Our customers run supermarkets, offices and clinics and can't find night staff to clean their hard floors. We want to offer them a commercial floor cleaning robot that sweeps, vacuums and mops by itself.

1. Volume: 400 a year.
2. Sweep, pick up litter and mop in one pass. The mopped track is at least 350 mm wide.
3. No more than 780 mm long, 560 mm wide and 680 mm high. It must turn round by itself in a 900 mm aisle.
4. Dry mass no more than 60 kg, so that two people can lift it over a step.
5. It carries 15 litres of water and works 8 hours on one charge, without staff changing the water in between.
6. It travels at 0.5 m/s, climbs 1:12 ramps fully loaded and crosses 4 mm door strips while cleaning.
7. It finds its way in halls 20 m across and doesn't drive off stair edges.
8. A touch of 25 N on the nose stops it. From full speed on the level it stops within 100 mm, also when power fails. It must not run away on a 1:12 ramp.
9. Wet parts must not turn foul during a shift. No added chemicals, and no hazard to staff.
10. One person empties the litter, changes the water and rinses the mop daily, without tools. Any cover stays open by itself and takes a 50 N push at its edge.
11. It charges at our existing docks. They touch two level contact strips at the robot's rear, each 80 x 10 mm, with centres 118 and 143 mm above the floor. They charge 38.4 V lithium iron phosphate batteries.
12. Factory cost 4,000 euros or less. Tooling for the whole product 40,000 euros or less.
13. We are a sheet-metal and machining shop. Our deburring tumbler takes small parts only, and two people assemble.

---

I start with the water, because it sets the layout. A 386 mm sponge needs about 0.5 l/min to stay wet. Fifteen litres would last 30 minutes, and the shift is 480. Separate clean and dirty tanks don't solve that, and they need twice the room. So I recirculate: one pump feeds the sponge, a second lifts the wrung-out water from a trough back through a filter into the same tank.

**What goes ahead of the wheels**

Dry cleaning must come before wet. From the nose back I place two side brushes, a suction pickup, the drive wheels, the mop roller and two casters. The other layout has driven wheels at the rear and a caster in front. A 50 mm caster with 20 mm of trail sweeps a 90 mm circle. Between the brush circles there are about 149 mm, and the pickup takes 148 of them, so the caster loses.

With no front caster, the mass has to sit behind the drive axle at y = 287. The battery goes to y = 550 and the tank to y = 457, so filling the tank moves the centre of mass further back. I estimate it about 110 mm behind the axle when dry.

The brushes stand at x = ±140 and reach about 65 mm, so they sweep about 410 mm, wider than the sponge behind them. Turning about the axle, the rear corner swings at 452 mm and the front corner at 319 mm. A half turn therefore needs about 771 mm of the 900.

**Moving and stopping 68 kg**

I aim for 50 kg dry; I estimate that the design comes to about 53. With water that is 68 kg. On 1:12 the slope pulls 55 N. The sponge drags with up to 35 N, and I allow 15 N for lip and rolling, so 105 N x 0.085 m / 2 = 4.5 N m per wheel. A hub motor rated at 4 N m, 10 peak, does this for the length of a ramp without a gearbox. Two gearmotors would lie across the bay, where the wheel driver and boards go.

Each axle is held from one side. For a 250 N wheel load tripled by a shock, the moment at the clamp is 750 N x 32 mm = 24 N m. The flattened, bored section has a modulus of 260 mm³, so C45 steel sees 92 MPa and yields at about 305. A 10 mm aluminium tie lies across both clamps and takes the moment off the 2 mm walls. The motor leads leave through the hollow axles.

Without power, a relay shorts each motor's phases. At 1.5 N m s per wheel that gives 2 x 1.5 / 0.085² = 415 N s/m. From 0.5 m/s, 68 kg runs on for 68 x 0.5 / 415 = 82 mm, less with friction. On the ramp it creeps at 55 / 415 = 0.13 m/s without friction. Holding brakes would stop the creep. I left them out for cost, but a creeping robot can pin someone, so each wheel needs a spring-applied one. With the changes below the full robot may weigh 75 kg. It then runs on for 75 x 0.5 / 415 = 90 mm, and each brake must hold more than 61 x 0.085 / 2 = 2.6 N m; fit and price are to be worked out.

The front drop sensors look down 177 mm ahead of the axle and outside the tyres, which is more than the stopping distance. A 25 m lidar in a slot across the nose covers the halls, and a 3D camera sees what lies above its plane.

The bumper slides 8 mm on two rods against two springs of 0.29 N/mm. They are compressed 22 mm at rest, so the pair pushes 13 N out, 14 N at the trip point and 18 N at the end. The rear guides are slotted so that a blow on a corner moves one rod alone; each rod has its own optical switch.

**Wet side**

The roller has a PVA sponge on an aluminium core. A wringer bites 3 mm into the sponge. The module floats on four pins: it lifts 5 mm and tilts, and two springs help its weight to press the roller down with an estimated 35 N. With a friction coefficient of 1 that costs 35 x 0.038 = 1.3 N m, plus wringing. A sealed gearmotor rated at 2.7 N m drives it through a 1:1 toothed belt, behind a wall that keeps the water off.

Against fouling I use a 16 W UVC lamp over the sponge. Dosing is ruled out, and drying needs heat that the battery can't spare. A switch cuts the lamp when the hood opens. The ballast rides on the module, so no more than 24 V crosses the coupling, and pulling the mop out also kills the lamp. The module is a drawer on two ledges, held by one bolt. Its large sheets are 1.5 mm stainless steel because they stay wet.

**Dry side and tank**

Litter rises through a 32 mm pipe into a clear canister, with the blower below. The canister and the tank stand one behind the other under the hood and both lift straight out. Stacked, they would break the height limit: the tank is 195 mm high and already stands at 307.

The tank sits above the electronics, which is the price of a low battery and a short machine. It therefore stands on a hatch screwed down on a gasket, in a tray that drains over the wheels and behind the chassis. The hoses end in self-closing couplings away from the boards.

**400 a year and 40,000 euros of tooling**

A steel injection mould for a hood half a metre wide would take most of the tooling money. I vacuum form the hood, its liner and the bumper from ABS and rout them. Tank and handle are rotationally moulded. The only injection mould is for the canister lid.

Everything structural suits our own shop. The chassis is laser-cut, folded steel, mostly 2 mm, welded and powder coated. The upper body is 2 mm aluminium, a third of the weight for the same thickness. Many of the small sheets are tumbled. Large ones that hands meet get a brushed 0.25 mm edge break, which is hand work, so I limit it to those.

The hood weighs about 5 kg. Shut, two 70 N gas springs act at 89 mm and give 12.5 N m against roughly 17 from the weight, so a hand lifts a few newtons once the magnet that holds it shut lets go. Open at 90 degrees they still push it open. Separate slotted stays end the swing, so the gas springs' ball joints aren't pulled. A 50 N push at the edge, with springs and weight, makes about 43 N m. At a lever of 93 mm that is 460 N if one stay takes it all.

The battery holds 38.4 V x 25 Ah = 960 Wh, and my power budget averages 120 W. Most leads and hoses drop to the control board, computer and pumps from above. The hood's harness loops at the hinge. The electronics bay is all metal, so the Wi-Fi antenna lies between the plastic hood and liner.

**Putting it together**

Weld and coat the chassis; fit wheels, brushes, pickup and bumper; then boards, battery and pumps from above. The body drops on two pins and is screwed down from above. Hood and mop are built on the bench. Whether two people can assemble 400 a year isn't shown; the first builds must be timed. With the tank lifted out and six hatch screws undone, a technician reaches the fuse, the converter and the battery's plug. The boards lie mostly ahead of the hatch, so to change one, the body has to come off. That is a weak spot for service.

**Check against the brief**

- Mopped track: met, 386 mm.
- Litter: pieces up to 18 mm high fit under the pickup. Whether the air lifts them, and whether the canister's 1.2 l or so below its inlet last a day, is to be tested.
- Size: met, 692 mm with the casters trailing, 498 wide, 600 high. Aisle: met, 771 mm.
- Dry mass: about 53 kg by estimate; to be weighed. The larger battery makes it about 57.5, which leaves 2.5 kg for brakes and bumper.
- Water: met. The tank holds 15.95 l brim-full. The filter cartridge and the dip tube take up to 0.44 l of that, and a moulding 1 % small loses about 0.48 l more, which leaves 15.03; the necks hold about 0.25 more if the walls come out thick. A tank 10 mm lower would hold 3.4 x 2.5 x 0.1 = 0.85 l less and miss by up to 0.82. To last the shift, no more than about 2.6 ml may stay on each square metre of floor; to be tested.
- Eight hours: missed at full drag; the real drag is to be tested. 960 / 120 = 8.0 h leaves no reserve for an aged battery, and a steady 50 N of drag at 0.5 m/s would take 25 W, and 6 more in the windings, where the budget allows the wheels 17. That makes 134 W and 960 / 134 = 7.2 h. The brakes will take about 10 W to stay open, so with 20 % lost to age the battery must hold 144 x 8 / 0.8 = 1440 Wh, or 38 Ah; its room and 4.5 kg more are to be worked in.
- Speed: met, 340 degrees/s on a 170 mm wheel is 0.50 m/s. Ramp: 4.5 N m, or (61 + 50) x 0.085 / 2 = 4.7 at 75 kg, is above the motors' rating but well under their peak; heat on long ramps and grip are to be tested.
- Door strips: the mop lifts 5 mm and the pickup 7, which suffices; how the small casters climb is to be tested.
- Halls and stair edges: the lidar's range and the front drop sensors suffice going forwards; to be tested on site. In reverse, the casters' contact lies 8 mm beyond the rear sensors until the casters have swung round, so sensors that look straight down would see an edge too late. These two lie aslant and see the floor 8 + 32 = 40 mm further back. Standing out there, they would meet the dock and, with the longer bumper, make the robot too long. Ultrasound sent out at such a slant gets no echo from a smooth floor, so they are optical; wet and black floors are to be tested. To stop within the 32 mm, reversing must stay below 0.032 x 415 / 75 = 0.177 m/s, and the controller must be set to hold it to 0.15.
- Touch: missed above 0.04 m/s. The springs give 14 N at the trip point; off-centre hits to be tested. The weak spot is the stroke: 6.5 mm remain after the trip, enough only from 0.04 m/s. Lidar and camera must slow the robot first. Someone who steps in late is still struck, so this stroke must grow to 90 + 1.5, about 92 mm, on softer springs; 692 + 92 - 8 = 776 mm of length still fits, and so does a half turn in 452 + 384 = 836 mm. The 4 mm left under the limit cover only 8 ms of delay in switch and relays. That delay and the rods, guides and springs are to be worked out.
- Stopping: 82 mm calculated, 90 with the changes, plus 5 for every 10 ms that the relays take to fall back, so they must do it within 20 ms; to be tested, also for nose dip with an empty tank as the brakes bite. The ramp is missed: without brakes the robot creeps down it at up to 0.13 m/s, so it mustn't be parked there.
- Fouling: to be tested, and so is the UVC light that escapes near the floor. If too much does, the mop's cover needs a skirt. The lamp doesn't reach the hoses, the filter and the tank; if these turn foul within a shift, the return line needs a lamp too.
- Daily care: met with a siphon hose, no tools. The full tank would be a 17 kg lift, and at arm's length that strains a back, so it drains and fills in place. A siphon hose with a 15 mm bore and a squeeze bulb is to come in the box; it isn't in the model yet. With one cap off, it empties the tank into a floor drain, or into buckets filled by half, in about two minutes by estimate. The tank then weighs about 2 kg and lifts out for rinsing; back in place, it is filled through the same neck by a tap's hose. The drawer needs about half a metre free on the left, so rinse the mop outside narrow aisles.
- Cover: it stays open. The 50 N push is to be tested, because the rails are glued to the hood. Against a push that shuts it, springs and weight hold only 43 - 50 x 0.66 = 10 N m, or 15 N at the edge. That way it is missed, and the stays need a latch, still to be designed.
- Dock: met, two 80 x 10 mm bars at 118 and 143 mm.
- Cost and tooling: not costed; both sums must be drawn up before release. Formed plastics, folded sheet and gearless wheels serve them; brakes and a larger battery will cost more.

The brakes, the longer bumper stroke, the larger battery, the stays' latch and the siphon hose are not in the model below yet. I won't release it without them.

design.py (build123d, millimetres) builds the pieces and their assembly, and ends with product, the parts list, where each made piece names the folder of its shop programs. Its other words: bodies: what moves as one, the first standing still; joins: how the copies of a body hold; joints: a tree, each at 0 in the pose drawn; stops: copies that meet at the end of a range; loops: pins that close a linkage; couples: gears, screws, belts and cables; rolls: how it runs on the floor; springs: their two ends; cables: drawn only; order: each copy with the way it comes from, and how far; show: about six seconds of the product at work; along: threaded on before the wire is fixed; bends: pressed aside as the other moves; carries: the load of its use; yearly: how many are made in a year; spec: the ratings, loads, sizes and flows of such a product; drives: what moves each axis; tools: tool points with their payload. Part 1 of 4:

FILE: design.py
"""Compact sweeping, vacuuming and mopping robot. The nose points to -y, +x is the robot's left side."""

import functools
import math

from build123d import *


# Sheet
steel_t, alu_t, mop_t = 2, 2, 1.5
clearance = {3: 3.4, 4: 4.5, 5: 5.5, 6: 6.6, 8: 9}
pitch = {3: 0.5, 4: 0.7, 5: 0.8, 6: 1, 8: 1.25}
clinch_hole = {3: 4.2, 4: 5.4}
edge_break = 0.25  # brushed on the large sheets whose edges a hand meets; edge=0 gives the piece as the laser cuts it

# Hood
height, hood_front_z, hood_rear_z = 600, 348, 451
hood_half, hood_nose, hood_bow, hood_corner, hood_rear, hood_rear_corner = 246, 20, 500, 72, 678, 26
hood_wall, hood_draft = 3, 1
hood_edge = [(0, hood_front_z), (226, hood_front_z, 75), (338, hood_rear_z, 115), (720, hood_rear_z)]
face_angle, face_top_y, brow_r = 45.5, 164, 40
shoulder_drop, shoulder_r, crease_r, crown_r = 21, 9.5, 3, 6
screen_w, screen_h, screen_r, screen_down = 182, 105, 6, 106
grille_x, grille_down, grille_pitch, grille_d = 127, 112, 4, 2.2
grille = [((i - 4.5) * grille_pitch, (j - 4.5) * grille_pitch) for j in range(10) for i in range(10) if abs(i - 4.5) + abs(j - 4.5) < 7.5]
eye_z, eye_d = 407, 15
stop_z, cup_d, cup_depth, cup_flange, stop_hole = 532, 58, 24, 66, 22.3
liner_t, liner_z, liner_front_z, liner_ramp, liner_gap = 2, 470, 366, (128, 246), 6.5
pocket_half, pocket_y, pocket_top, pocket_lean = 200, (120, 608), 565, (11, 26, 11)
liner_window, liner_vent_at, liner_vent_pitch, liner_vent_d = (68, 106, 94, 112), (-93, 636), 6, 3.5
liner_vent = [(liner_vent_at[0] + i * liner_vent_pitch, liner_vent_at[1] + j * liner_vent_pitch) for j in (-1.5, -0.5, 0.5, 1.5) for i in range(-4, 5)]
rail_w, rail_h, rail_length, rail_y, rail_holes, rail_inset = 16, 12, 320, 480, (-96, -71, 71, 96), 8.5
block_length, block_angle = 20, 18
hinge_y, hinge_z, hinge_x, leaf_length, knuckle_d, hinge_pin, leaf_pitch, hood_opens = 678.5, 446, 104, 40, 9, 5, 25, 90
strut_x, strut_top, strut_foot, strut_length, strut_stroke, strut_rise = 205, (396.5, 455), (615, 374.5), 365, 150, 9
bracket_t, bracket_w = 3, 48
stay_top, stay_foot, stay_w, stay_pin, stay_shoulder, stay_base = (563.5, 455), (470, 425), 18, 8, 5, 116
ear_x, stay_x = strut_x + strut_rise, strut_x + strut_rise + bracket_t + stay_shoulder / 2
stay_hole, stop_thread, weld_nut_size = 6.2, 8, (10, 5)
stay_shut = math.dist(stay_top, stay_foot)
stay_open = math.dist(Vector(stay_top[0] - hinge_y, stay_top[1] - hinge_z).rotate(Axis.Z, -hood_opens),
    Vector(stay_foot[0] - hinge_y, stay_foot[1] - hinge_z))
pad_at, stiffener_y, stiffener_z = (226, 272), 643, 418

# Bumper
bumper_half, bumper_nose, bumper_bow, bumper_corner, bumper_rear = 249, 12, 520, 72, 124.5
bumper_z, bumper_wall, bumper_chamfer, bumper_lip, bumper_travel = (68, 253), 3, 6, 14, 8
swell_z, swell, strip_z, strip_depth, strip_ramp, strip_end, strip_corner, bumper_draft = 150, 6, 103, 2.5, 4.5, 58, 18, 1.6
bumper_edge, tongue_end, tongue_z, tongue_t, tongue_angle = 110, 126, (72, 243), 2, 20
rod_x, rod_z, rod_d, rod_collar, rod_groove, flag_d = 85, 177, 10, 12, 7, 6
rod_play, rod_sway, rod_guide_t, fork_gap = 0.5, 4.5, 4, 16
carrier_z, carrier_t, pad_angle, pad_length = (152, 202), 6, 20, 36
spring_wire, spring_d, spring_coils, spring_free = 1, 16, 10, 75

# Dark body
body_half, body_nose, body_bow, body_corner, body_rear, body_rear_corner = 234, 56, 530, 52, 673, 18
body_z, band_top, hump_z, hump_y = 171, 352, 467, (128, 261, 305, 322)
slot_z, slot_back, column_half, column_y, tongue_y = (253, 301), 337, 38, (100, 137), 125
recess_half, recess_y, window_size, window_z = 48, 83, (72, 12), 339
flap_size, flap_z = (57, 41), 206
vent_at, vent_size, vent_pitch, vent_count = (218, 322), (26, 2.5), 5.5, 5
light_w, light_end, light_start = 6, 602, (260, 372)
pane_play = 0.2  # round the light covers and the rear window, for the wall's powder and the glue; they stand on their lower edges
tray_z = slot_z[1] + alu_t
hatch_half, hatch_y, hatch_land, hatch_plate = 152, (340, 575), 10, (198, 317, 608)
hatch_seal = [(-hatch_half - grow, hatch_half + grow, hatch_y[0] - grow, hatch_y[1] + grow, 8 + grow) for grow in (2 + hatch_land, 2)]
drains, drain_d = [(183, 308), (150, 660)], 8  # over the wheels and behind the chassis
lidar_y, lidar_size, lidar_z = 73, (60, 52), 213

# Chassis
floor_z, nose_half, nose_y, nose_corner, nose_end, rim_top = 50, 193, 48, 35, 186, 64
bay_half, bay_y, deck_z = 148, (160, 384), 114
side_half, side_knee, knee_angle, knee_r, side_front_top, side_step, side_flange, rear_y, rear_z = 225.5, 213, 58, 20, 232, 345, 26, 648, 68
side_slots = [(246, 190), (246, 125), (372, 155), (372, 125), (560, 155), (560, 125)]
side_holes = [(493, 145), (616, 145), (616, 121)]
front_half, front_y, guide_half, guide_y, guide_z = 112, 100, 104, 212, (147, 195)
window_r, wall_window_z = 10, (190, 280)  # windows that save weight and let the heat out
side_windows, rear_window_x = ((372, 482), (502, 612)), (60, 190)
deck_window, carriage_window = (90, 60), (-140, 140, 436, 570)
floor_top, deck_top = floor_z + steel_t, deck_z + steel_t
panel_half, panel_y, panel_z = 82, 679, (68, 170)
charge_block_size, charge_block_z = (98, 72), (-5, 3.5, -1)  # back, front, seat of the bars
charge_block_waist, block_stud_pitch, bar_sleeve_d, bar_washer_t = (56, 48), (80, 59), 6, 0.6
drop_front, drop_front_z, drop_rear, drop_rear_z, drop_hole, drop_seat = (220, 110), 76, (202, 665), 100, 18.4, 26
drop_look, drop_foot = 40, (30, 14)  # the rear drop sensors lie aslant, to see the floor so far behind them
drop_way = Vector(0, drop_look, -drop_rear_z).normalized()
bar_size, bar_z, bar_t, bezel_size, beacon_x, beacon_z, button_at = (80, 10), (118, 143), 8, (90, 20), 14, 95, (-65, 141)
jack_at, jack_size, jack_thread, jack_depth = (70, 141), 11, 8, 14

# Running gear
wheel_x, wheel_y, wheel_r, tyre_w, tyre_edge = 178, 287, 85, 44, 8
drum_d, drum_bore, drum_z, drum_face, cover_t, cover_circle = 140, 122, (-18, 18, 25, 34), 106, 4, 131
axle_d, axle_seat, axle_collar, axle_flats, axle_bore = 15, 20, 24, 12, 7
axle_z = (-72, -31.5, -11, -9, -7, 18, 27)  # end, flats, bearing shoulder, collar, stator seat, bearing shoulder, end
wheel_bearing, wheel_seal, key_size, key_z, lead_slot = (15, 32, 9), (15, 24, 5), (6, 6, 16), 6, (6.5, 17)  # 6002
lead_z, lead_channel = -2, 17  # the slot in the axle opens into a channel in the stator's hub
# The outer rings turn and are pressed in (N7); the inner rings stand still and slide on (g6)
bearing_grip, ring_play, stator_grip, bearing_float = 0.02, 0.02, 0.04, 0.2
clamp_size, clamp_pitch, clamp_gap, saddle_h, cap_h, clamp_screw_x, saddle_screw_z = (34, 50), 34, 1, 25, 15, 22, 17
tie_z, tie_t = wheel_r + clamp_gap / 2 + saddle_h, 10
caster_x, caster_y, caster_h, caster_trail, caster_r, caster_half = 149, 653, 70, 20, 25, 32

# Dry path
brush_x, brush_y, brush_phase, tufts, tuft_d, tuft_z, tuft_bend, tuft_sweep = 140, 105, 30, 6, 5, 28.5, 54.5, 60.3
hub_d, hub_neck, hub_z, hub_bore, hub_screw_z, tuft_root = 28, 18, (24, 33, 46.5), 8, 40, 6
pickup_half, pickup_y, pickup_z, pickup_hollow, pickup_boss, post_x, post_y = 74, (90, 140), (13, 21), 5, (38, 38), 62, 108
pickup_float, post_d, post_length, post_bush, pickup_socket = 7, 8, 40, 12, (32.4, 22)
lip_t, lip_y, lip_r, lip_angle, lip_half, lip_low = 2, 119, 16, 20, 64, 0.3
riser_y, pipe_d, pipe_wall, pipe_lead, riser_foot = 120, 32, 2, (0.9, 2.5), pickup_socket[1] + pickup_float
riser_grommet_bore, riser_groove_d, riser_groove_z = 30, 31, (floor_z - 1.6, floor_top + 1.6)
can_y, can_d, can_wall, can_top, can_base_t, inlet_reach, inlet_angle, inlet_z = 242, 130, 3, 524, 6, 86, -52, 492
gasket_t, foam_t, dock_t, dock_channel, dock_ear, dock_plate_t, blower_circle = 2, 3, 20, 17, 24, 4, 70
port_d, spigot, cord, gland_d, gland_w, outlet_rise = 33, dock_plate_t + 6, 2, 35.6, 2.6, 14  # the O-rings are squeezed 10 %
lid_land, lid_groove, lid_tab = (129.6, 11), (126.9, 4.5), (30, 16, 3)
collar_play, collar_angle, collar_wall, collar_h, clean_out_at, clean_out_d = 0.4, 30, 5.6, (9, 16), (12, 132), 25
plate_port = (port_d + 0.4, port_d + 2.4)  # bore and lead-in
catch_x, catch_top, catch_window, spring_screw_z = 79, 410, (378, 398), (450, 475)
dock_z = tray_z + gasket_t
can_z = dock_z + dock_t + dock_plate_t
inlet_at = (inlet_reach * math.cos(math.radians(inlet_angle)), can_y + inlet_reach * math.sin(math.radians(inlet_angle)))
ports = [inlet_at, (0, can_y)]

# Tank
tank_half, tank_y, tank_top, tank_r, tank_wall = 176, (325, 589), 502, 12, 4
valley_half, valley_z, valley_r, tank_play, fence_h = (28, 46), 478, 14, 5, 25
buffer_size, buffer_x = (20, 10), 150  # foam in the fences takes up the 1 % by which the moulded tank strays
handle_y, handle_z, handle_d, handle_bend = (365, 520), 541, 30, 26
neck_x, neck_y, neck_thread, neck_pitch, neck_bore, neck_spigot, neck_flange, neck_h = 106, 392, 96, 3, 84, 90, 104, 24
coupling_at, hatch_z = (163, 305), tray_z + gasket_t  # the couplings stand over the wheels, clear of the boards
tank_z = hatch_z + alu_t

# Mop module
carriage_y, carriage_top, carriage_z, apron_z, carriage_notch = (407, 606), 110, 37, 70, 461
pull_y, pull_z, pull_t = (408, 600), (87, 123), 4
fitting_y, fitting_z, fitting_size, fitting_t, fitting_holes, pin_d, mop_float = (477, 591), 61, (30, 42), 5, (21, 32), 10, 11
mop_lift, mop_swing, pin_collar_d = 5, (-3, 2.4), 14
pins_at = [(fitting_y[0], fitting_z - mop_float / 2),
    (fitting_y[1], fitting_z + mop_float / 2 - mop_lift)]  # the front pins lie at the foot of their slots
mop_spring_at, mop_spring_z, mop_spring_d, mop_spring_wire, mop_spring_coils, mop_spring_free = (217.5, 587), (74, 104.5), 10, 0.8, 12, 42
track_size, track_ledge, track_gap, track_screw_at = (18, 10), 8, 2, (150, 5)
track_half, track_mitre, track_bevel, runner_w, runner_half, runner_taper, runner_play = 202, 30, 60, 28, 221, (40, 6), 1
mop_half, end_t, mop_y, mop_z, mop_top = 209, 3, (419, 592), 16, 99
trough_section, belt_wall_x, mop_window = [(475, mop_z), (477, 27), (504.3, 29)], 194, (-140, 25, 432, 490)
roller_y, roller_r, roller_length, core_d, core_wall = 543, 38, 386, 50, 2
roller_bearing, roller_shaft, plug_depth, plug_sleeve, plug_bore = (12, 28, 8), 14, 20, 24, 20  # 6001
plug_x, plug_nose, dog_d, dog_z, dog_length, stub_groove = roller_length / 2 + 1, 36, 5, -5.5, 8, (11.5, 1.1)
stub_thread, dog_floor = 10, core_d / 2 - 0.3 - dog_length
head_room = (18, 10)  # in the carriage's top, for the screw heads that rise and swing with the module
knob_notch = (40, 62)  # in the carriage's right wall, for the roller's thumb screw
belt_pitch, belt_teeth, pulley_teeth, belt_w, belt_x, motor_z, motor_x = 5, 64, 24, 9, 202.5, 73, 187  # HTD 5M
motor_web_w, motor_web_low, motor_web_tail, motor_foot_size, belt_notch = 48, 21, 13, (21, 84), (11, 20)  # the motor's bracket
motor_foot_holes = [(14, -17), (14, 50)]  # from the motor's face and axis
wringer_d, wringer_wall, wringer_shaft, wringer_bite, wringer_angle = 16, 2, 8, 3, math.radians(10)
feed_at, feed_d, feed_half, feed_pitch = (535, 88.5), 8, 185, 40
feed_holder_x, feed_holder_size, feed_holder_low = 150, (12, 16), -7
lamp_at, lamp_length = (573, 86), 288  # T5
socket_at, bolt_at, bolt_throw, strainer_at = (442, 94), (560, 95), 14, (0, 436)
strainer_clip_z, probe_at, ballast_at = 49, (42, 464), (0, 510)
belt_centres = (belt_teeth - pulley_teeth) * belt_pitch / 2
belt_angle = math.asin((motor_z - roller_r) / belt_centres)
motor_y = roller_y - belt_centres * math.cos(belt_angle)
wringer_reach = roller_r + wringer_d / 2 - wringer_bite
wringer_at = (roller_y - wringer_reach * math.cos(wringer_angle), roller_r + wringer_reach * math.sin(wringer_angle))
wringer_x, wringer_half = (belt_wall_x - mop_half) / 2, (belt_wall_x + mop_half) / 2

# Electrics
battery_size, battery_y, strap_w, battery_stop, battery_pad, battery_pad_x = (260, 180, 130), 550, 60, (200, 14), (20, 50), 112
shelf_z, shelf_half, shelf_y = 122, 136, (222, 372)
board_size, board_at, board_t, board_lift = (130, 110), (-66, 297), 1.6, 8
board_sockets = {"brush right": (-45, -46), "bumper right": (-27, -46), "drop right": (-9, -46), "drop left": (9, -46), "bumper left": (27, -46),
    "brush left": (45, -46),
                 "supply": (-45, 46), "return pump": (-27, 46), "roller": (-9, 46), "blower": (9, 46), "feed pump": (27, 46), "lamp": (45, 46),
                 "stop": (-57, 27), "lights": (-57, 9), "hood switch": (-57, -9), "rear panel": (-57, -27), "contactor": (57, 9),
                 "water": (57, 27), "computer": (57, -9), "drop rear": (57, -27)}
computer_at, driver_y, converter_at, relay_at, fuse_at, pump_x, pump_y = (68, 297), 290, (-70, 424), (30, 424), (100, 424), 164, 450
valve_at, brake_at, tank_sensor_at = (-178, 535), (70, 362), (-30, 600)
computer_size, antenna_socket_at, antenna_socket = (100, 100, 38), (4, 28), (6.35, 10)  # RP-SMA, 1/4-36
antenna_size, antenna_at, coax_d, coax_z, coax_behind = (20, 100, 5), (40, 520), 2.5, 282, 5.5

X, Y, Z = Vector(1, 0, 0), Vector(0, 1, 0), Vector(0, 0, 1)
sides = (1, -1)
CUT, KEEP = Mode.SUBTRACT, Mode.INTERSECT


def pairs(points):
    """Each point on the left, then each on the right."""
    return [(s * p[0], *p[1:]) for s in sides for p in points]


def circle_of(d, count, start=0, at=(0, 0)):
    return [(at[0] + d / 2 * math.cos(a), at[1] + d / 2 * math.sin(a)) for a in (math.radians(start + 360 * k / count) for k in range(count))]


def corners(w, h, at=(0, 0)):
    return [(at[0] + i * w / 2, at[1] + j * h / 2) for i in sides for j in sides]


def inside_hood(z):
    """How far the hood's inner face lies inside its lower edge at height z."""
    return hood_wall + (z - hood_front_z) * math.tan(math.radians(hood_draft))


# Places of screws, shared by the pieces that they join
tray_screws = pairs([(211, 372)])
body_pins = pairs([(211, 560)])
hatch_screws = pairs([(hatch_plate[0] - 7, y) for y in (375, 457, 539)])
strut_foot_screws = pairs([(206, strut_foot[0] + k * 17) for k in sides])
stay_foot_screws = pairs([(214, stay_foot[0] + k * 50) for k in sides])
foot_screws = strut_foot_screws + stay_foot_screws
blower_screws = circle_of(blower_circle, 3, 90, (0, can_y))
dock_screws = [(-26, 150), (-8, 185)]
plate_holes = blower_screws + dock_screws[1:]
catch_screws = [(catch_x + 17, can_y + k * 20) for k in sides]
striker_screws = pairs([(22, recess_y + 15)])
rail_x = hood_half - inside_hood(liner_z + liner_t) - rail_inset
rear_rail_y = hood_rear - inside_hood(liner_z + liner_t) - rail_inset
block_r = hood_bow - inside_hood(liner_front_z + liner_t) - rail_inset - 0.02
block_screws = pairs([(block_r * math.sin(math.radians(block_angle)), hood_nose + hood_bow - block_r * math.cos(math.radians(block_angle)))])
ear_screws = pairs([(rail_x, rail_y + k) for k in rail_holes])
leaf_screws = pairs([(k, rear_rail_y) for k in rail_holes[2:]])
hinge_studs = pairs([(hinge_x + leaf_length / 2 + k * leaf_pitch / 2, hinge_z - 16) for k in sides])
brush_screws = [p for s in sides for p in circle_of(28, 4, 45, (s * brush_x, brush_y))]
lidar_screws = corners(48, 38, (0, lidar_y - 2))
switch_screws = pairs([(rod_x + k * 9, rod_z - 20) for k in sides])
panel_screws = pairs([(panel_half + 13, 141), (panel_half + 13, 86)])
dock_sensor_screws = pairs([(20, flap_z)])
drop_screws = pairs([(10.5, 0)])  # about the middle of each rear drop sensor
track_y = (carriage_y[0] - track_gap - track_size[0], carriage_y[1] + track_gap + track_size[0])
track_screws = pairs([(track_screw_at[0], track_y[0] + track_screw_at[1]), (track_screw_at[0], track_y[1] - track_screw_at[1])])
strap_studs = pairs([(battery_size[0] / 2 + 14, battery_y + k * 18) for k in sides])
shelf_posts = corners(224, 130, (0, sum(shelf_y) / 2))
board_holes = corners(board_size[0] - 10, board_size[1] - 10)
board_posts = [(x + board_at[0], y + board_at[1]) for x, y in board_holes]
computer_studs = corners(110, 80, computer_at)
driver_studs = corners(138, 80, (0, driver_y))
brake_studs = pairs([(brake_at[0] + k * 24, brake_at[1]) for k in sides])
ballast_studs = [(ballast_at[0] + k * 50, ballast_at[1]) for k in sides]
block_studs = corners(*block_stud_pitch, (0, sum(bar_z) / 2))
deck_studs = [*[(at[0] + k * reach, at[1]) for at, reach in ((converter_at, 46), (relay_at, 24), (fuse_at, 24)) for k in sides],
    *pairs([(pump_x + k * 27, pump_y) for k in sides]),
    *[(valve_at[0], valve_at[1] + k * 22) for k in sides]]
fitting_screws = [p for y in fitting_y for p in corners(*fitting_holes, (y, fitting_z))]
cover_screws = [(505, 87), (565, 87)]
motor_screws = circle_of(32, 4, 45, (motor_y, motor_z))
motor_foot_screws = [(motor_x + x, motor_y + y) for x, y in motor_foot_holes]
lamp_screws = pairs([(lamp_length / 2 + 8, lamp_at[0])])
feed_screws = pairs([(feed_holder_x, feed_at[0])])
socket_screws = [(socket_at[0] + k * 25, socket_at[1]) for k in sides]
plug_screws = [(socket_at[0] + k * 26, deck_z + 12) for k in sides]
bolt_screws = [(bolt_at[0] + k * 14, bolt_at[1] + 7.5) for k in sides]
bay_holes = [*pairs([(128, 172)]), (-40, 228)]
harness_at = (-30, 630)
light_holes = pairs([(205, 333)])
camera_hole = (-76, 222)
mop_port = (socket_at[0], 146)


# Sketches and features that many pieces use

def outline(points):
    """A closed sketch through (u, v) corners; a third number rounds that corner."""
    runs = []
    for k, p in enumerate(points):
        a, b, c = Vector(*points[k - 1][:2]), Vector(*p[:2]), Vector(*points[(k + 1) % len(points)][:2])
        if len(p) > 2 and p[2]:
            u, v = (a - b).normalized(), (c - b).normalized()
            half = math.radians(u.get_angle(v)) / 2
            runs.append((b + u * (p[2] / math.tan(half)), b + (u + v).normalized() * (p[2] / math.sin(half) - p[2]), b + v * (p[2] / math.tan(half))))
        else:
            runs.append((b,))
    with BuildSketch() as sketch:
        with BuildLine():
            for before, run in zip([runs[-1], *runs], runs):
                Line(before[-1], run[0])
                if len(run) > 1:
                    ThreePointArc(*run)
        make_face()
    return sketch.sketch


def strip(points, t, r=None):
    """The section of a bent strip: one face runs through the points, the metal lies to its left. A third number is that bend's inner radius."""
    line = [Vector(*p[:2]) for p in points]
    ways = [(b - a).normalized() for a, b in zip(line, line[1:])]
    near, far = [], []
    for p, b, u, v in zip(points, line, [ways[0], *ways], [*ways, ways[-1]]):
        turn, inner = u.cross(v).Z, p[2] if len(p) > 2 else r or t
        other = b + Z.cross(u + v) * (t / (1 + u.dot(v)))
        near.append((b.X, b.Y, (inner + t * (turn > 0)) * (abs(turn) > 1e-6)))
        far.append((other.X, other.Y, (inner + t * (turn < 0)) * (abs(turn) > 1e-6)))
    return outline(near + far[::-1])


def across(points):
    """A line that runs from the right side over to the left one, from its left half."""
    return [(-p[0], *p[1:]) for p in points[::-1]] + list(points)


def rect(u0, u1, v0, v1, r=0):
    return outline([(u0, v0, r), (u1, v0, r), (u1, v1, r), (u0, v1, r)])


def discs(points, d):
    with BuildSketch() as sketch:
        with Locations(*points):
            Circle(d / 2)
    return sketch.sketch


def slots(points, length, width, angle=0):
    with BuildSketch() as sketch:
        with Locations(*points):
            SlotOverall(length, width, rotation=angle)
    return sketch.sketch


def corner_of(half, nose, bow, corner):
    """The centre of a front corner, and the angle at which it leaves the bow."""
    angle = math.asin((half - corner) / (bow - corner))
    return half - corner, nose + bow - (bow - corner) * math.cos(angle), angle


def plan(half, nose, bow, corner, rear, rear_corner=0, inset=0):
    """The robot's plan: a bow, two round front corners and straight sides."""
    half, nose, bow, corner, rear = half - inset, nose + inset, bow - inset, corner - inset, rear - inset
    cx, cy, a = corner_of(half, nose, bow, corner)
    tx, ty = cx + corner * math.sin(a), cy - corner * math.cos(a)
    with BuildSketch() as sketch:
        with BuildLine():
            ThreePointArc((-tx, ty), (0, nose), (tx, ty))
            for s in sides:
                RadiusArc((s * tx, ty), (s * half, cy), -s * corner)
            Polyline((half, cy), (half, rear), (-half, rear), (-half, cy))
        make_face()
        if rear_corner:
            fillet(sketch.vertices().group_by(Axis.Y)[-1], rear_corner - inset)
    return sketch.sketch


def along(axis, sketch, a, b, mode=Mode.ADD):
    """Extrudes a sketch from a to b along x (the sketch is in y, z), y (in x, z) or z (in x, y)."""
    plane, way = {"x": (Plane.YZ.offset(a), X), "y": (Plane.XZ.offset(-a), Y), "z": (Plane.XY.offset(a), Z)}[axis]
    return extrude(plane * sketch, abs(b - a), dir=way * (1 if b > a else -1), mode=mode)


def block(x0, x1, y0, y1, z0, z1, mode=Mode.ADD):
    return along("z", rect(x0, x1, y0, y1), z0, z1, mode)


def holes(axis, points, d, a, b):
    return along(axis, discs(points, d), a, b, CUT)


def tapped(axis, points, d, mouth, end):
    """Blind threads, with the core drilled two pitches further."""
    holes(axis, points, d, mouth, end)
    holes(axis, points, d - pitch[d], end, end + math.copysign(2 * pitch[d], end - mouth))


def break_edges(part, size, seam=lambda edge: False):
    """Chamfers the cut edges of a sheet on both faces; round holes, the corners across its thickness and the edges of a seam stay."""
    if size:
        normals = {}
        for face in part.faces():
            for edge in face.edges():
                if edge.length > 3 * steel_t and not edge.is_closed and not seam(edge):
                    normals.setdefault(edge, []).append(face.normal_at(edge @ 0.5))
        chamfer([edge for edge, ways in normals.items() if ways[0].get_angle(ways[-1]) > 30], size)


def turned(profile, mode=Mode.ADD):
    """Revolves (radius, z) corners about z."""
    return revolve(Plane.XZ * outline(profile), Axis.Z, mode=mode)


def ring(outer, inner, z0, z1):
    with BuildPart() as part:
        turned([(inner / 2, z0), (outer / 2, z0), (outer / 2, z1), (inner / 2, z1)])
    return part.part


def hexagon(flats):
    with BuildSketch() as sketch:
        RegularPolygon(flats / 2, 6, major_radius=False)
    return sketch.sketch


def place(at, way=Z, x=None):
    """A place whose z points along way."""
    way = Vector(way).normalized()
    return Location(Plane(at, x_dir=x or (Y if abs(way.X) > 0.99 else X), z_dir=way))


def mirrored(part):
    with BuildPart() as other:
        add(part)
        mirror(about=Plane.YZ, mode=Mode.REPLACE)
    return other.part


# Hood

def brow(down, radius):
    """Where the round between face and roof starts and ends, so far under the roof."""
    a = math.radians(face_angle)
    y, run = face_top_y + down * math.tan(a / 2), radius * math.tan(a / 2)
    return y - run * math.cos(a), y + run


def roof(y, down, radius):
    start, end = brow(down, radius)
    if y >= start:
        return height - down - radius + math.sqrt(radius ** 2 - max(end - y, 0) ** 2)
    return roof(start, down, radius) - (start - y) * math.tan(math.radians(face_angle))


def hood_line(inset, down, turn, sunk, level=None):
    """A section round the hood: inset from its lower edge and down from its roof, where a blend has turned so far from upright; sunk is the depth under the skin."""
    cx, cy, split = corner_of(hood_half, hood_nose, hood_bow, hood_corner)
    t = math.radians(turn)
    radius = brow_r - sunk * math.sin(t)
    start, end = brow(down + sunk * math.sin(t), radius)
    rx, ry = hood_half - hood_rear_corner, hood_rear - hood_rear_corner

    def point(x, y, nx, ny):
        skew = math.sqrt(1 - math.sin(2 * t) * min(ny, 0) * math.sin(math.radians(face_angle)))
        lean = math.tan(math.radians(hood_draft)) * ((level or roof(y, shoulder_drop + shoulder_r, brow_r)) - hood_front_z)
        d = inset + lean + sunk * math.cos(t) * skew
        return Vector(x - nx * d, y - ny * d, level or roof(y - ny * d, down + sunk * math.sin(t) * skew, radius))

    def arc(x, y, r, a, b, count):
        return [point(x + r * math.sin(w), y - r * math.cos(w), math.sin(w), -math.cos(w))
            for w in (a + (b - a) * k / count for k in range(count + 1))]

    def side(a, b):
        return [point(hood_half, a + (b - a) * k / 4, 1, 0) for k in range(5)]

    left = [arc(cx, cy, hood_corner, split, math.pi / 2, 8), side(cy, start), side(start, end), side(end, ry),
        arc(rx, ry, hood_rear_corner, math.pi / 2, math.pi, 6)]
    right = [[Vector(-p.X, p.Y, p.Z) for p in run[::-1]] for run in left[::-1]]
    runs = [arc(0, hood_nose + hood_bow, hood_bow, -split, split, 10), *left, [left[-1][-1], right[0][0]], *right]
    return [Edge.make_spline(run, parameters=list(range(len(run)))) for run in runs]


@functools.cache
def hood_body(sunk, bottom, eased=0):
    """The hood as a solid, lofted from its foot over shoulder, crease and crown to the roof; on the forming tool, shoulder and crown are eased."""
    def blend(inset, down, r, turns, way=1):
        return [hood_line(inset + way * r * (1 - math.cos(math.radians(a))), down + way * r * (1 - math.sin(math.radians(a))), a, sunk)
            for a in turns]

    ledge = shoulder_r + crease_r
    foot = hood_line(0, 0, 0, sunk, bottom)
    shoulder = blend(0, shoulder_drop, shoulder_r + eased, range(0, 91, 15))
    crease = blend(ledge, shoulder_drop, crease_r - eased, range(90, -1, -30), -1)
    crown = blend(ledge + 0.5, 0, crown_r + eased, range(0, 91, 15))
    faces = [Face(Wire(foot))]
    for band in ([foot, shoulder[0]], shoulder, crease, [crease[-1], crown[0]], crown):
        faces += Shell.make_loft([Wire(line) for line in band], ruled=len(band) == 2).faces()
    top = crown[-1]
    faces.append(Face(Wire([*top[-2:], *top[:3], Edge.make_line(top[2] @ 1, top[-2] @ 0)])))
    faces.append(Face.make_surface_from_curves(top[3], top[3].mirror(Plane.YZ)))
    faces.append(Face(Wire([*top[4:9], Edge.make_line(top[8] @ 1, top[4] @ 0)])))
    return Solid(Shell(faces)).fix()


def on_face(x, down):
    """A plane on the hood's face, so far down its slope."""
    a = math.radians(face_angle)
    return Plane((x, face_top_y - down * math.cos(a), height - down * math.sin(a)), x_dir=X, z_dir=(0, -math.sin(a), math.cos(a)))


def screen_glass(grow=0):
    return rect(-screen_w / 2 - grow, screen_w / 2 + grow, -screen_h / 2 - grow, screen_h / 2 + grow, screen_r + grow)


def make_hood():
    with BuildPart() as part:
        add(hood_body(0, hood_front_z - 8))
        add(hood_body(hood_wall, hood_front_z - 18), mode=CUT)
        along("x", outline([(0, 300), (hood_edge[-1][0], 300), *hood_edge[::-1]]), -300, 300, CUT)
        extrude(on_face(0, screen_down) * screen_glass(0.5), hood_wall + 1, both=True, mode=CUT)
        for s in sides:
            extrude(on_face(s * grille_x, grille_down) * discs(grille, grille_d), hood_wall + 1, both=True, mode=CUT)
        holes("y", [(0, eye_z)], eye_d, 0, hood_nose + 12)
        holes("y", [(0, stop_z)], cup_d, hood_rear - 12, hood_rear + 2)
    return part.part


def liner_body(grow, bottom):
    """What lies under the liner, or with grow, under its upper face."""
    (y0, y1), (side, front, rear) = pocket_y, pocket_lean
    ramp = math.atan2(liner_z - liner_front_z, liner_ramp[1] - liner_ramp[0])
    shift, top, rise = grow * math.tan(ramp / 2), pocket_top + grow, pocket_top - liner_front_z
    with BuildPart() as pocket:
        for z in (bottom, top):
            k = (z - liner_front_z) / rise
            with BuildSketch(Plane.XY.offset(z)):
                add(rect(-pocket_half + side * k - grow, pocket_half - side * k + grow, y0 + front * k - grow, y1 - rear * k + grow))
        loft(ruled=True)
        fillet(pocket.edges().filter_by(lambda e: e.center().Z > bottom + 1), 10 + grow)
    with BuildPart() as part:
        flange = along("x", outline([(0, bottom), (700, bottom), (700, liner_z + grow), (liner_ramp[1] - shift, liner_z + grow, 8 + grow),
            (liner_ramp[0] - shift, liner_front_z + grow, 8 - grow), (0, liner_front_z + grow)]), -265, 265)
        add(pocket.part)
        fillet(new_edges(flange, pocket.part, combined=part.part).filter_by(lambda e: e.center().Z > bottom + 1), 6 - grow)
    return part.part


def liner_plan():
    return plan(hood_half, hood_nose, hood_bow, hood_corner, hood_rear, hood_rear_corner, liner_gap)


def make_liner():
    with BuildPart() as part:
        add(liner_body(liner_t, liner_front_z - 10))
        add(liner_body(0, liner_front_z - 20), mode=CUT)
        along("z", liner_plan(), liner_front_z - 1, height, KEEP)
        holes("z", block_screws + ear_screws + leaf_screws, clearance[4], liner_front_z - 1, liner_z + 5)
        holes("z", [harness_at], 20, liner_z - 1, liner_z + 5)
        holes("z", liner_vent, liner_vent_d, liner_z - 1, liner_z + 5)
        along("z", rect(*liner_window, 5), liner_front_z - 1, liner_front_z + 5, CUT)
    return part.part


def rail_section():
    """Its outer face leans with the hood's wall."""
    out = rail_inset - 0.1
    return [(out - rail_w, 0), (out, 0), (out - rail_h * math.tan(math.radians(hood_draft)), rail_h), (out - rail_w, rail_h)]


def make_hood_rail():
    with BuildPart() as part:
        along("x", outline(rail_section()), -rail_length / 2, rail_length / 2)
        holes("z", [(k, 0) for k in rail_holes], 4, 0, rail_h)
    return part.part


def make_hood_block():
    with BuildPart() as part:
        along("x", outline(rail_section()), -block_length / 2, block_length / 2)
        holes("z", [(0, 0)], 4, 0, rail_h)
    return part.part


def make_stop_cup():
    """z = 0 is the hood's inner face."""
    r, floor = cup_d / 2 - 0.2, hood_wall - cup_depth
    with BuildPart() as part:
        turned([(stop_hole / 2, floor - 2), (r, floor - 2), (r, -2), (cup_flange / 2, -2), (cup_flange / 2, 0), (r, 0), (r, hood_wall),
            (r - 2, hood_wall), (r - 2, floor), (stop_hole / 2, floor)])
    return part.part


def knuckle(points):
    """A hinge leaf's section about the pin."""
    with BuildSketch() as sketch:
        add(outline(points))
        Circle(knuckle_d / 2)
    return sketch.sketch


def fixed_leaf_section():
    wall = body_rear - alu_t - hinge_y
    return knuckle([(0, -3.5), (0, 3.5), (wall - 6, 3.5, 2), (wall - 6, -24), (wall, -24), (wall, -3.5)])


def moving_leaf_section():
    top, back = liner_z - hinge_z, rear_rail_y - hinge_y + 4.5
    return knuckle([(0, -3.5), (0, 3), (back + 4, 3, 1), (back + 4, top), (back - 12, top), (back - 12, top - 4), (back, top - 4, 0.5),
        (back, -3.5, 2)])


def make_fixed_leaf():
    with BuildPart() as part:
        along("x", fixed_leaf_section(), -leaf_length / 2, leaf_length / 2)
        holes("x", [(0, 0)], hinge_pin, -leaf_length, leaf_length)
        holes("y", [(k * leaf_pitch / 2, hinge_studs[0][1] - hinge_z) for k in sides], clearance[4], -20, 0)
    return part.part


def make_moving_leaf():
    with BuildPart() as part:
        along("x", moving_leaf_section(), -leaf_length / 2, leaf_length / 2)
        holes("x", [(0, 0)], hinge_pin + 0.1, -leaf_length, leaf_length)
        holes("z", [(k * leaf_pitch / 2, rear_rail_y - hinge_y) for k in sides], clearance[4], 15, 30)
    return part.part


def make_strut_ear():
    """On the left rail, for a gas spring or a stay; y = 0 is its pin."""
    x = ear_x
    with BuildPart() as part:
        along("y", strip([(rail_x + 6, liner_z), (x, liner_z), (x, strut_top[1] - 9)], bracket_t), -bracket_w / 2, bracket_w / 2)
        holes("z", [(rail_x, k * leaf_pitch / 2) for k in sides], clearance[4], liner_z - bracket_t, liner_z)
        holes("x", [(0, strut_top[1])], 6.2, x, x + bracket_t)
    return part.part


def make_strut_foot():
    x = ear_x + bracket_t
    with BuildPart() as part:
        along("y", strip([(x - 24, tray_z), (x, tray_z), (x, strut_foot[1] + 11)], bracket_t), -bracket_w / 2, bracket_w / 2)
        holes("z", [(p[0], p[1] - strut_foot[0]) for p in strut_foot_screws[:2]], clearance[4], tray_z, tray_z + bracket_t)
        holes("x", [(0, strut_foot[1])], 6.2, x - bracket_t, x)
    return part.part


def make_stay():
    """Its eye is at the origin; the far end of its slot stops the hood."""
    near, far = stay_shut - 6, stay_open - 0.2
    with BuildPart() as part:
        along("z", slots([(far / 2, 0)], far + stay_w, stay_w), -bracket_t / 2, bracket_t / 2)
        along("z", slots([((near + far) / 2, 0)], far - near + stay_pin + 0.4, stay_pin + 0.4), -bracket_t, bracket_t, CUT)
        holes("z", [(0, 0)], stay_pin + 0.1, -bracket_t, bracket_t)
    return part.part


def make_stay_foot():
    """The stop screw's shoulder seats on its inner face; a nut is welded behind the hole."""
    x, top = stay_x + stay_shoulder / 2 + bracket_t, stay_foot[1] + 12
    with BuildPart() as part:
        along("y", strip([(x - 20, tray_z), (x, tray_z), (x, top)], bracket_t), -stay_base / 2, stay_base / 2)
        for s in sides:
            along("x", outline([(s * stay_base / 2, tray_z + 25), (s * stay_base / 2, top), (s * 12, top)]), x - bracket_t, x, CUT)
        holes("z", [(p[0], p[1] - stay_foot[0]) for p in stay_foot_screws[:2]], clearance[4], tray_z, tray_z + bracket_t)
        holes("x", [(0, stay_foot[1])], stay_hole, x - bracket_t, x)
    return part.part


# Bumper

def bumper_section(z, nose, inset, depth, end, ramp, rear):
    """A level section. From the nose to a place end along the corner it lies deeper by depth, and rises again over the length ramp."""
    cx, cy, split = corner_of(bumper_half, nose, bumper_bow, bumper_corner)
    start = math.radians(strip_end) - strip_corner / bumper_corner
    end, top, last = start + end / bumper_corner, start + (end + ramp) / bumper_corner, math.radians(90 - bumper_draft)

    def at(s, a, deep):
        r = bumper_corner - inset - deep
        return Vector(s * (cx + r * math.sin(a)), cy - r * math.cos(a), z)

    def tail(s):
        return Vector(at(s, last, 0).X + s * (rear - at(s, last, 0).Y) / math.tan(last), rear, z)

    edges = [Edge.make_three_point_arc(at(-1, split, depth), (0, nose + inset + depth, z), at(1, split, depth))]
    for s in sides:
        runs = [[at(s, split, depth), at(s, (split + end) / 2, depth), at(s, end, depth)],
            [at(s, end, depth), at(s, (end + top) / 2, depth / 2), at(s, top, 0)], [at(s, top, 0), at(s, (top + last) / 2, 0), at(s, last, 0)],
            [at(s, last, 0), tail(s)]]
        if s < 0:
            runs = [[tail(1), tail(-1)], *(run[::-1] for run in runs[::-1])]
        edges += [Edge.make_line(*run) if len(run) == 2 else Edge.make_three_point_arc(*run) for run in runs]
    return Wire(edges)


@functools.cache
def bumper_body(sunk, bottom, rear):
    top, low, slant = bumper_z[1], bumper_nose - swell, sunk * math.tan(math.radians(22.5))
    r, centre = strip_corner + sunk * math.tan(math.atan2(strip_depth, strip_ramp) / 2), strip_z - strip_corner
    rows = [(bottom, low, 0, strip_depth, r, strip_ramp)]
    for a in map(math.radians, range(0, 91, 18)):
        rows.append((centre + r * math.sin(a), low, 0, strip_depth, r * math.cos(a),
            math.sqrt((r + strip_ramp) ** 2 - (r * math.sin(a)) ** 2) - r * math.cos(a)))
    plain = (0, *rows[-1][-2:])
    rows += [(centre + r + strip_ramp, low + 0.04 * sunk, 0, *plain), (swell_z, bumper_nose, 0, *plain),
        (top - bumper_chamfer - slant, bumper_nose, 0, *plain), (top - sunk, bumper_nose, bumper_chamfer + slant - sunk, *plain)]
    sections = [bumper_section(z, nose, inset + sunk, *rest, rear) for z, nose, inset, *rest in rows]
    sections[-2:] = [section.rotate(Axis((0, bumper_rear, top), X), bumper_draft)
        for section in sections[-2:]]  # the top falls toward the nose
    return Solid.make_loft(sections, ruled=True)


def bumper_opening():
    return plan(bumper_half, bumper_nose, bumper_bow, bumper_corner, bumper_rear + 40, inset=bumper_lip)


def make_bumper():
    with BuildPart() as part:
        add(bumper_body(0, bumper_z[0], bumper_rear))
        add(bumper_body(bumper_wall, bumper_z[0] - 10, bumper_rear + 10), mode=CUT)
        along("z", bumper_opening(), bumper_z[1] - bumper_wall - 4, bumper_z[1] + 1, CUT)
        block(-300, 300, bumper_edge, bumper_rear + 1, 0, slot_z[1], CUT)
    return part.part


def make_bumper_tongue():
    """Bonded inside the shell's rear edge; z = 0 is its middle."""
    cx, cy, _ = corner_of(bumper_half, bumper_nose, bumper_bow, bumper_corner)
    r, a, half = bumper_corner - bumper_wall - 0.15, math.radians(tongue_angle), (tongue_z[1] - tongue_z[0]) / 2
    run = r * math.tan(a / 2)
    knee = Vector(cx + r, cy - run)
    start = knee - Vector(math.sin(a), math.cos(a)) * (run + 2)
    with BuildPart() as part:
        along("z", strip([(start.X, start.Y), (knee.X, knee.Y, r - tongue_t), (knee.X, tongue_end)], tongue_t), -half, half)
    return part.part


def carrier_pad():
    """The two ends of the left pad, which is bonded inside the bow."""
    a, r = math.radians(pad_angle), bumper_bow - bumper_wall - 0.3
    return [(r * math.sin(a) + k * pad_length / 2 * math.cos(a), bumper_nose + bumper_bow - r * math.cos(a) + k * pad_length / 2 * math.sin(a))
        for k in (-1, 1)]


carrier_y = carrier_pad()[0][1] + carrier_t
bush_flange, rod_thread = 1, 12
rod_steps = (front_y - bush_flange - bumper_travel - carrier_y, guide_y + steel_t + rod_guide_t - carrier_y)  # collar's end, clip


def make_carrier():
    with BuildPart() as part:
        along("z", strip(across(carrier_pad()), carrier_t, 1.5 * carrier_t), *carrier_z)
        holes("y", pairs([(rod_x, rod_z)]), clearance[5], 0, front_y)
    return part.part


def rod_profile():
    collar, clip = rod_steps
    r = (rod_d - rod_play) / 2
    return [(rod_collar / 2, 0), (rod_collar / 2, collar), (r, collar), (r, clip), (rod_groove / 2, clip), (rod_groove / 2, clip + 1), (r, clip + 1),
        (r, clip + 4.5), (r - 0.5, clip + 5), (flag_d / 2, clip + 5), (flag_d / 2, clip + 21)]


def make_bumper_rod():
    with BuildPart() as part:
        turned([(0, 0), *rod_profile(), (0, rod_profile()[-1][1])])
        tapped("z", [(0, 0)], 5, 0, rod_thread)
    return part.part


def make_rod_guide():
    """About the rod. Its slot holds the bumper level and lets it yaw 2 degrees, so that a hit on a corner or a flank moves one flag."""
    high = rod_d - rod_play + 0.4
    with BuildPart() as part:
        along("z", rect(-17, 17, -26, 12, 3), 0, rod_guide_t)
        along("z", slots([(0, 0)], high + 2 * rod_sway, high), 0, rod_guide_t, CUT)
        holes("z", pairs([(9, -20)]), clearance[3], 0, rod_guide_t)
    return part.part


def make_bumper_spring():
    return ring(spring_d, spring_d - 2 * spring_wire, 0, rod_steps[0] + bumper_travel)


# Dark body

def body_line():
    """The outer face of the body's wall, from the recess round the left side to the rear corner."""
    cx, cy, split = corner_of(body_half, body_nose, body_bow, body_corner)
    land, start = 4, math.asin((recess_half + alu_t) / body_bow)
    first = Vector(recess_half + alu_t, body_nose + body_bow * (1 - math.cos(start)))
    start += land / body_bow
    split -= land / 2 / body_bow
    bend = first + Vector(math.cos(start), math.sin(start)) * (land + body_bow * math.tan((split - start - land / 2 / body_bow) / 2))
    corner_y = bend.Y + (body_half - bend.X) * math.tan(split)
    return [(first.X, first.Y), (bend.X, bend.Y, body_bow - alu_t - 12), (body_half, corner_y, body_corner - alu_t),
        (body_half, body_rear, body_rear_corner - alu_t)]


def light_outline():
    """It follows the hood's edge."""
    (y, z), top = light_start, hood_rear_z
    knee = hood_edge[2][0] + 4
    return strip([(light_end, top), (knee, top, 105), (y, z)], light_w)

def make_body_wall(edge=edge_break):
    line, low = body_line(), slot_z[0] - 4
    with BuildPart() as part:
        along("z", strip(line + [(-p[0], *p[1:]) for p in line[::-1]], alu_t), body_z, hump_z)
        along("x", outline([(0, 160), (380, 160), (380, body_z), (301, body_z, 95), (199, low, 55), (tongue_y + 14, low), (tongue_y + 14, slot_z[0]),
            (slot_back, slot_z[0]), (slot_back, slot_z[1]), (0, slot_z[1])]), -250, 250, CUT)
        along("x", outline([(0, band_top), (hump_y[0] + 12, band_top), (hump_y[1], hump_z, 6), (hump_y[2], hump_z, 12), (hump_y[3], hood_rear_z),
            (700, hood_rear_z), (700, 480), (0, 480)]), -250, 250, CUT)
        for s in sides:
            block(s * (hinge_x - leaf_length - 2), s * (hinge_x + leaf_length + 1), body_rear - 5, body_rear + 1, hinge_z - 6, hump_z, CUT)
        along("y", rect(-flap_size[0] / 2, flap_size[0] / 2, flap_z - flap_size[1] / 2, flap_z + flap_size[1] / 2, 2), body_rear - 5, body_rear + 1,
            CUT)
        holes("y", hinge_studs, 4, body_rear - 5, body_rear + 1)
        along("x", slots([(vent_at[0], vent_at[1] + k * vent_pitch) for k in range(vent_count)], *vent_size), -250, -200, CUT)
        along("x", light_outline(), -250, 250, CUT)
        break_edges(part, edge)
    return part.part


def make_light_cover():
    with BuildPart() as part:
        with BuildSketch(Plane.YZ):
            add(light_outline())
            offset(amount=-pane_play)
        extrude(amount=alu_t / 2, both=True)
    return part.part


def make_flap():
    w, h = flap_size[0] / 2 - pane_play, flap_size[1] / 2 - pane_play
    with BuildPart() as part:
        along("z", rect(-w, w, -h, h, 2), 0, alu_t)
    return part.part


def make_body_lip():
    with BuildPart() as part:
        along("x", strip([(hump_y[2] - 4, hump_z), (hump_y[1], hump_z, 4),
            (hump_y[0] + 22, band_top + 10 * (hump_z - band_top) / (hump_y[1] - hump_y[0] - 12))], alu_t), -10, 10)
    return part.part


def make_stiffener():
    """It holds the back wall straight under the hinges."""
    half, rear, r = body_half - alu_t - 0.1, body_rear - alu_t, body_rear_corner - alu_t
    with BuildPart() as part:
        along("z", outline(across([(half, stiffener_y), (half, rear, r)])), stiffener_z, stiffener_z + alu_t)
    return part.part


def make_hatch():
    """It lies under the tank, screwed down on a gasket over the opening to the battery and the boards."""
    (half, front, rear), inner = hatch_plate, tank_half + tank_play + alu_t + 2
    left = [(inner, front, 3), (inner, 360, 3), (half, 360, 3), (half, 554, 3), (inner, 554, 3), (inner, rear, 3)]
    with BuildPart() as part:
        along("z", outline(across(left)), hatch_z, tank_z)
        holes("z", hatch_screws, clearance[4], hatch_z, tank_z)
    return part.part


def make_hatch_gasket():
    with BuildPart() as part:
        along("z", rect(*hatch_seal[0]), 0, foam_t)
        along("z", rect(*hatch_seal[1]), 0, foam_t, CUT)
    return part.part


def make_tray(edge=edge_break):
    with BuildPart() as part:
        along("z", plan(body_half, body_nose, body_bow, body_corner, body_rear, body_rear_corner, alu_t + 0.3), slot_z[1], tray_z)
        block(-recess_half - alu_t - 0.1, recess_half + alu_t + 0.1, 0, recess_y + alu_t + 0.1, slot_z[1], tray_z, CUT)
        along("z", rect(-hatch_half, hatch_half, *hatch_y, 8), slot_z[1], tray_z, CUT)
        holes("z", [(0, riser_y), (0, can_y)], pipe_d + 4, slot_z[1], tray_z)
        holes("z", pairs(drains), drain_d, slot_z[1], tray_z)
        holes("z", tray_screws + foot_screws, clearance[5], slot_z[1], tray_z)
        holes("z", blower_screws + body_pins, clearance[4], slot_z[1], tray_z)
        holes("z", dock_screws + catch_screws + hatch_screws, clinch_hole[4], slot_z[1], tray_z)
        holes("z", pairs([coupling_at]), 14.2, slot_z[1], tray_z)
        holes("z", [harness_at], 20, slot_z[1], tray_z)
        holes("z", light_holes + [camera_hole], 14, slot_z[1], tray_z)
        break_edges(part, edge)
    return part.part


def make_recess():
    front, back = body_line()[0][1], recess_y + alu_t
    with BuildPart() as part:
        along("z", strip(across([(recess_half, recess_y), (recess_half, front)]), alu_t), slot_z[1], band_top - 2)
        along("x", strip([(back, band_top - 3), (back, band_top), (back + 24, band_top)], alu_t), -recess_half + 4, recess_half - 4)
        along("y", slots([(0, window_z)], *window_size), recess_y, back, CUT)
        holes("z", striker_screws, clearance[3], band_top, band_top + alu_t)
    return part.part


def make_striker():
    with BuildPart() as part:
        along("z", rect(-28, 28, recess_y + 5, recess_y + 26, 2), band_top + alu_t, band_top + alu_t + steel_t)
        holes("z", striker_screws, clearance[3], band_top, band_top + 10)
    return part.part


def make_slot_wall():
    """The left half; z = 0 is its middle. The halves are welded together behind the lidar."""
    half = (slot_z[1] - slot_z[0]) / 2
    with BuildPart() as part:
        along("z", strip([(0, column_y[0]), (column_half, column_y[0]), (column_half, column_y[1]), (body_half - alu_t - 0.1, slot_back - 2)], alu_t),
            -half, half)
    return part.part


def make_slot_floor(edge=edge_break):
    inner, (w, d) = body_half - alu_t - 0.1, lidar_size
    with BuildPart() as part:
        along("z", plan(222, 39, 500, 58, slot_back), slot_z[0] - alu_t, slot_z[0])
        block(-inner, inner, tongue_y + 14, slot_back + 3, slot_z[0] - alu_t, slot_z[0])
        along("z", outline([(0, 140, 24), (150, 270), (inner - 22, 328), (inner - 22, 400), (22 - inner, 400), (22 - inner, 328), (-150, 270)]), 240, 260, CUT)
        along("z", rect(-w / 2 - 1, w / 2 + 1, lidar_y - d / 2 - 2, lidar_y + d / 2, 4), 240, 260, CUT)
        holes("z", [(0, riser_y)], pipe_d + 3, 240, 260)
        break_edges(part, edge)
    return part.part


def make_tank_fence():
    """About the tank's middle. The tank's round edges lead it in."""
    x, y = tank_half + tank_play, (tank_y[1] - tank_y[0]) / 2 + tank_play
    with BuildPart() as part:
        along("z", strip([(x - 45, y), (x, y), (x, -y), (x - 45, -y)], alu_t), tank_z, tank_z + fence_h)
    return part.part


# Chassis

def make_floor(edge=edge_break):
    a, b = clamp_size[1] / 2 + 4, bay_half - clamp_size[0] - 12
    left = [(nose_half, nose_y, nose_corner), (nose_half, nose_end), (bay_half, nose_end, 4), (bay_half, wheel_y - a), (b, wheel_y - a, 4),
        (b, wheel_y + a, 4), (bay_half, wheel_y + a), (bay_half, bay_y[1] + steel_t)]
    with BuildPart() as part:
        along("z", outline(across(left)), floor_z, floor_top)
        for points, d in (([(0, riser_y)], pipe_d + 4), (pairs([(brush_x, brush_y)]), 22.2), (brush_screws, clearance[3]),
            (pairs([(post_x, post_y)]), post_bush), (shelf_posts + driver_studs + brake_studs, 4)):
            holes("z", points, d, floor_z, floor_top)
        break_edges(part, edge)
    return part.part


def make_nose_rim():
    with BuildPart() as part:
        along("z", strip(across([(nose_half, nose_y, nose_corner - steel_t), (nose_half, nose_end)]), steel_t), floor_top, rim_top)
    return part.part


def make_bay_wall():
    with BuildPart() as part:
        along("z", strip(across([(bay_half, bay_y[0]), (bay_half, bay_y[1])]), steel_t), floor_top, slot_z[0] - alu_t)
        along("x", slots([(wheel_y, wheel_r - 30)], 60 + axle_d + 2, axle_d + 2, 90), -160, 160, CUT)
        along("x", rect(330, 400, 190, 260, 6), -160, 160, CUT)
        holes("x", [(wheel_y + k * clamp_pitch / 2, wheel_r + saddle_screw_z) for k in sides], clearance[6], -160, 160)
        along("y", slots(pairs([(rod_x, rod_z)]), rod_d + 3 + 2 * rod_sway, rod_d + 3), bay_y[0], bay_y[0] + steel_t, CUT)
        holes("y", bay_holes, 18, bay_y[0], bay_y[0] + steel_t)
    return part.part


def make_bulkhead():
    with BuildPart() as part:
        along("y", rect(-bay_half, bay_half, floor_top, deck_z), bay_y[1], bay_y[1] + steel_t)
    return part.part


def make_front_bracket():
    with BuildPart() as part:
        along("z", strip(across([(front_half, front_y), (front_half, bay_y[0])]), steel_t), rod_z - 30, lidar_z - 5)
        along("x", strip([(front_y + steel_t, lidar_z - 6), (front_y + steel_t, lidar_z), (lidar_y - 28, lidar_z)], steel_t), -34, 34)
        holes("y", pairs([(rod_x, rod_z)]), rod_collar, front_y, front_y + steel_t)
        holes("z", lidar_screws, clearance[3], lidar_z - steel_t, lidar_z)
    return part.part


def make_rear_guide():
    with BuildPart() as part:
        along("z", strip(across([(guide_half, guide_y), (guide_half, bay_y[0] + steel_t)]), steel_t), *guide_z)
        along("y", slots(pairs([(rod_x, rod_z)]), rod_d + 3 + 2 * rod_sway, rod_d + 3), guide_y, guide_y + steel_t, CUT)
        holes("y", switch_screws, clinch_hole[3], guide_y, guide_y + steel_t)
    return part.part


def knee_frame():
    """On the outer face of the slanted wall, where the knee's round ends; x runs along the wall to the front."""
    a = math.radians(knee_angle)
    way = Vector(-math.sin(a), -math.cos(a))
    return Plane(Vector(side_half, side_knee) + way * ((knee_r + steel_t) * math.tan(a / 2)), x_dir=way, z_dir=Z)


def side_plate(right, edge):
    end = (bay_half + 1.2, side_knee - (side_half - bay_half - 1.2) / math.tan(math.radians(knee_angle)))
    wall = knee_frame() * rect(2, 100, -10, 10)
    with BuildPart() as part:
        along("z", strip([end, (side_half, side_knee, knee_r), (side_half, rear_y)], steel_t), rim_top + steel_t, slot_z[1] - 5)
        with BuildSketch(mode=Mode.PRIVATE) as behind:
            add(rect(140, 240, 150, side_step))
            add(wall, mode=CUT)
        along("z", behind.sketch, side_front_top, slot_z[1], CUT)
        along("z", behind.sketch, 0, deck_z, CUT)
        along("z", wall, slot_z[0] - alu_t, slot_z[1], CUT)
        along("x", outline([(side_step, 0), (rear_y, 0),
            *([(rear_y, bolt_at[1] - 10), (carriage_y[1] + 3, bolt_at[1] - 10, 3), (carriage_y[1] + 3, deck_z)] if right else [(rear_y, deck_z)]),
            (side_step, deck_z)]), 200, 240, CUT)
        along("y", strip([(side_half, slot_z[1] - 6), (side_half, slot_z[1]), (side_half - side_flange - 2, slot_z[1])], steel_t), side_step, rear_y)
        along("x", slots(side_slots, 8, 5), 220, 240, CUT)
        holes("x", side_holes, 2.5, 220, 240)
        for span in side_windows:
            along("x", rect(*span, *wall_window_z, window_r), 220, 240, CUT)
        holes("z", [p for p in tray_screws + foot_screws if p[0] > 0], clinch_hole[4], slot_z[1] - steel_t, slot_z[1])
        holes("z", body_pins[:1], 4, slot_z[1] - steel_t, slot_z[1])
        if right:
            holes("x", plug_screws, clinch_hole[4], 220, 240)
            along("x", slots([mop_port], 38, 18), 220, 240, CUT)
        break_edges(part, edge, seam=lambda e: e.center().X < bay_half + steel_t)  # its front end is welded to the bay's wall
    return part.part


def make_left_side(edge=edge_break):
    return side_plate(False, edge)


def make_right_side(edge=edge_break):
    return mirrored(side_plate(True, edge))


def make_gusset():
    """Between the nose rim and the slanted wall; z = 0 is its middle."""
    with BuildPart() as part:
        along("z", outline([(170, 158), (side_half, 158, 3), (side_half, 208, 2), (213, 208), (170, 181)]), -steel_t / 2, steel_t / 2)
    return part.part


def make_sensor_bracket():
    """Inside the bumper's corner: its drop sensor looks down ahead of the wheel and outside it. y = 0 is the sensor."""
    x, top = nose_half - steel_t, drop_front_z + steel_t
    with BuildPart() as part:
        along("y", strip([(x, floor_top), (x, drop_front_z), (drop_front[0] + drop_seat / 2, drop_front_z)], steel_t), -drop_seat / 2, drop_seat / 2)
        holes("z", [(drop_front[0], 0)], drop_hole, drop_front_z, top)
    return part.part


def make_sensor_tab():
    """On the rear plate: its drop sensor looks down and back beside the caster, outside it. The sensor's seat is at the origin."""
    half, front, rise = drop_foot[0] / 2, rear_y + steel_t + bracket_t - drop_rear[1], drop_look / drop_rear_z
    with BuildPart() as part:
        along("x", strip([(front, front * rise - 23), (front, front * rise), (10, 10 * rise)], bracket_t), -half, half)
        for points, d in ((drop_screws, 3), ([(0, 0)], 8)):
            extrude(Plane((0, 0, 0), x_dir=X, z_dir=drop_way) * discs(points, d), bracket_t + 1, both=True, mode=CUT)
    return part.part


def make_deck():
    half = side_half - steel_t
    with BuildPart() as part:
        block(-half, half, bay_y[1], rear_y, deck_z, deck_top)
        holes("z", track_screws, clearance[4], deck_z, deck_top)
        holes("z", strap_studs + deck_studs, 4, deck_z, deck_top)
        along("z", rect(-deck_window[0], deck_window[0], battery_y - deck_window[1], battery_y + deck_window[1], window_r), deck_z, deck_top, CUT)
    return part.part
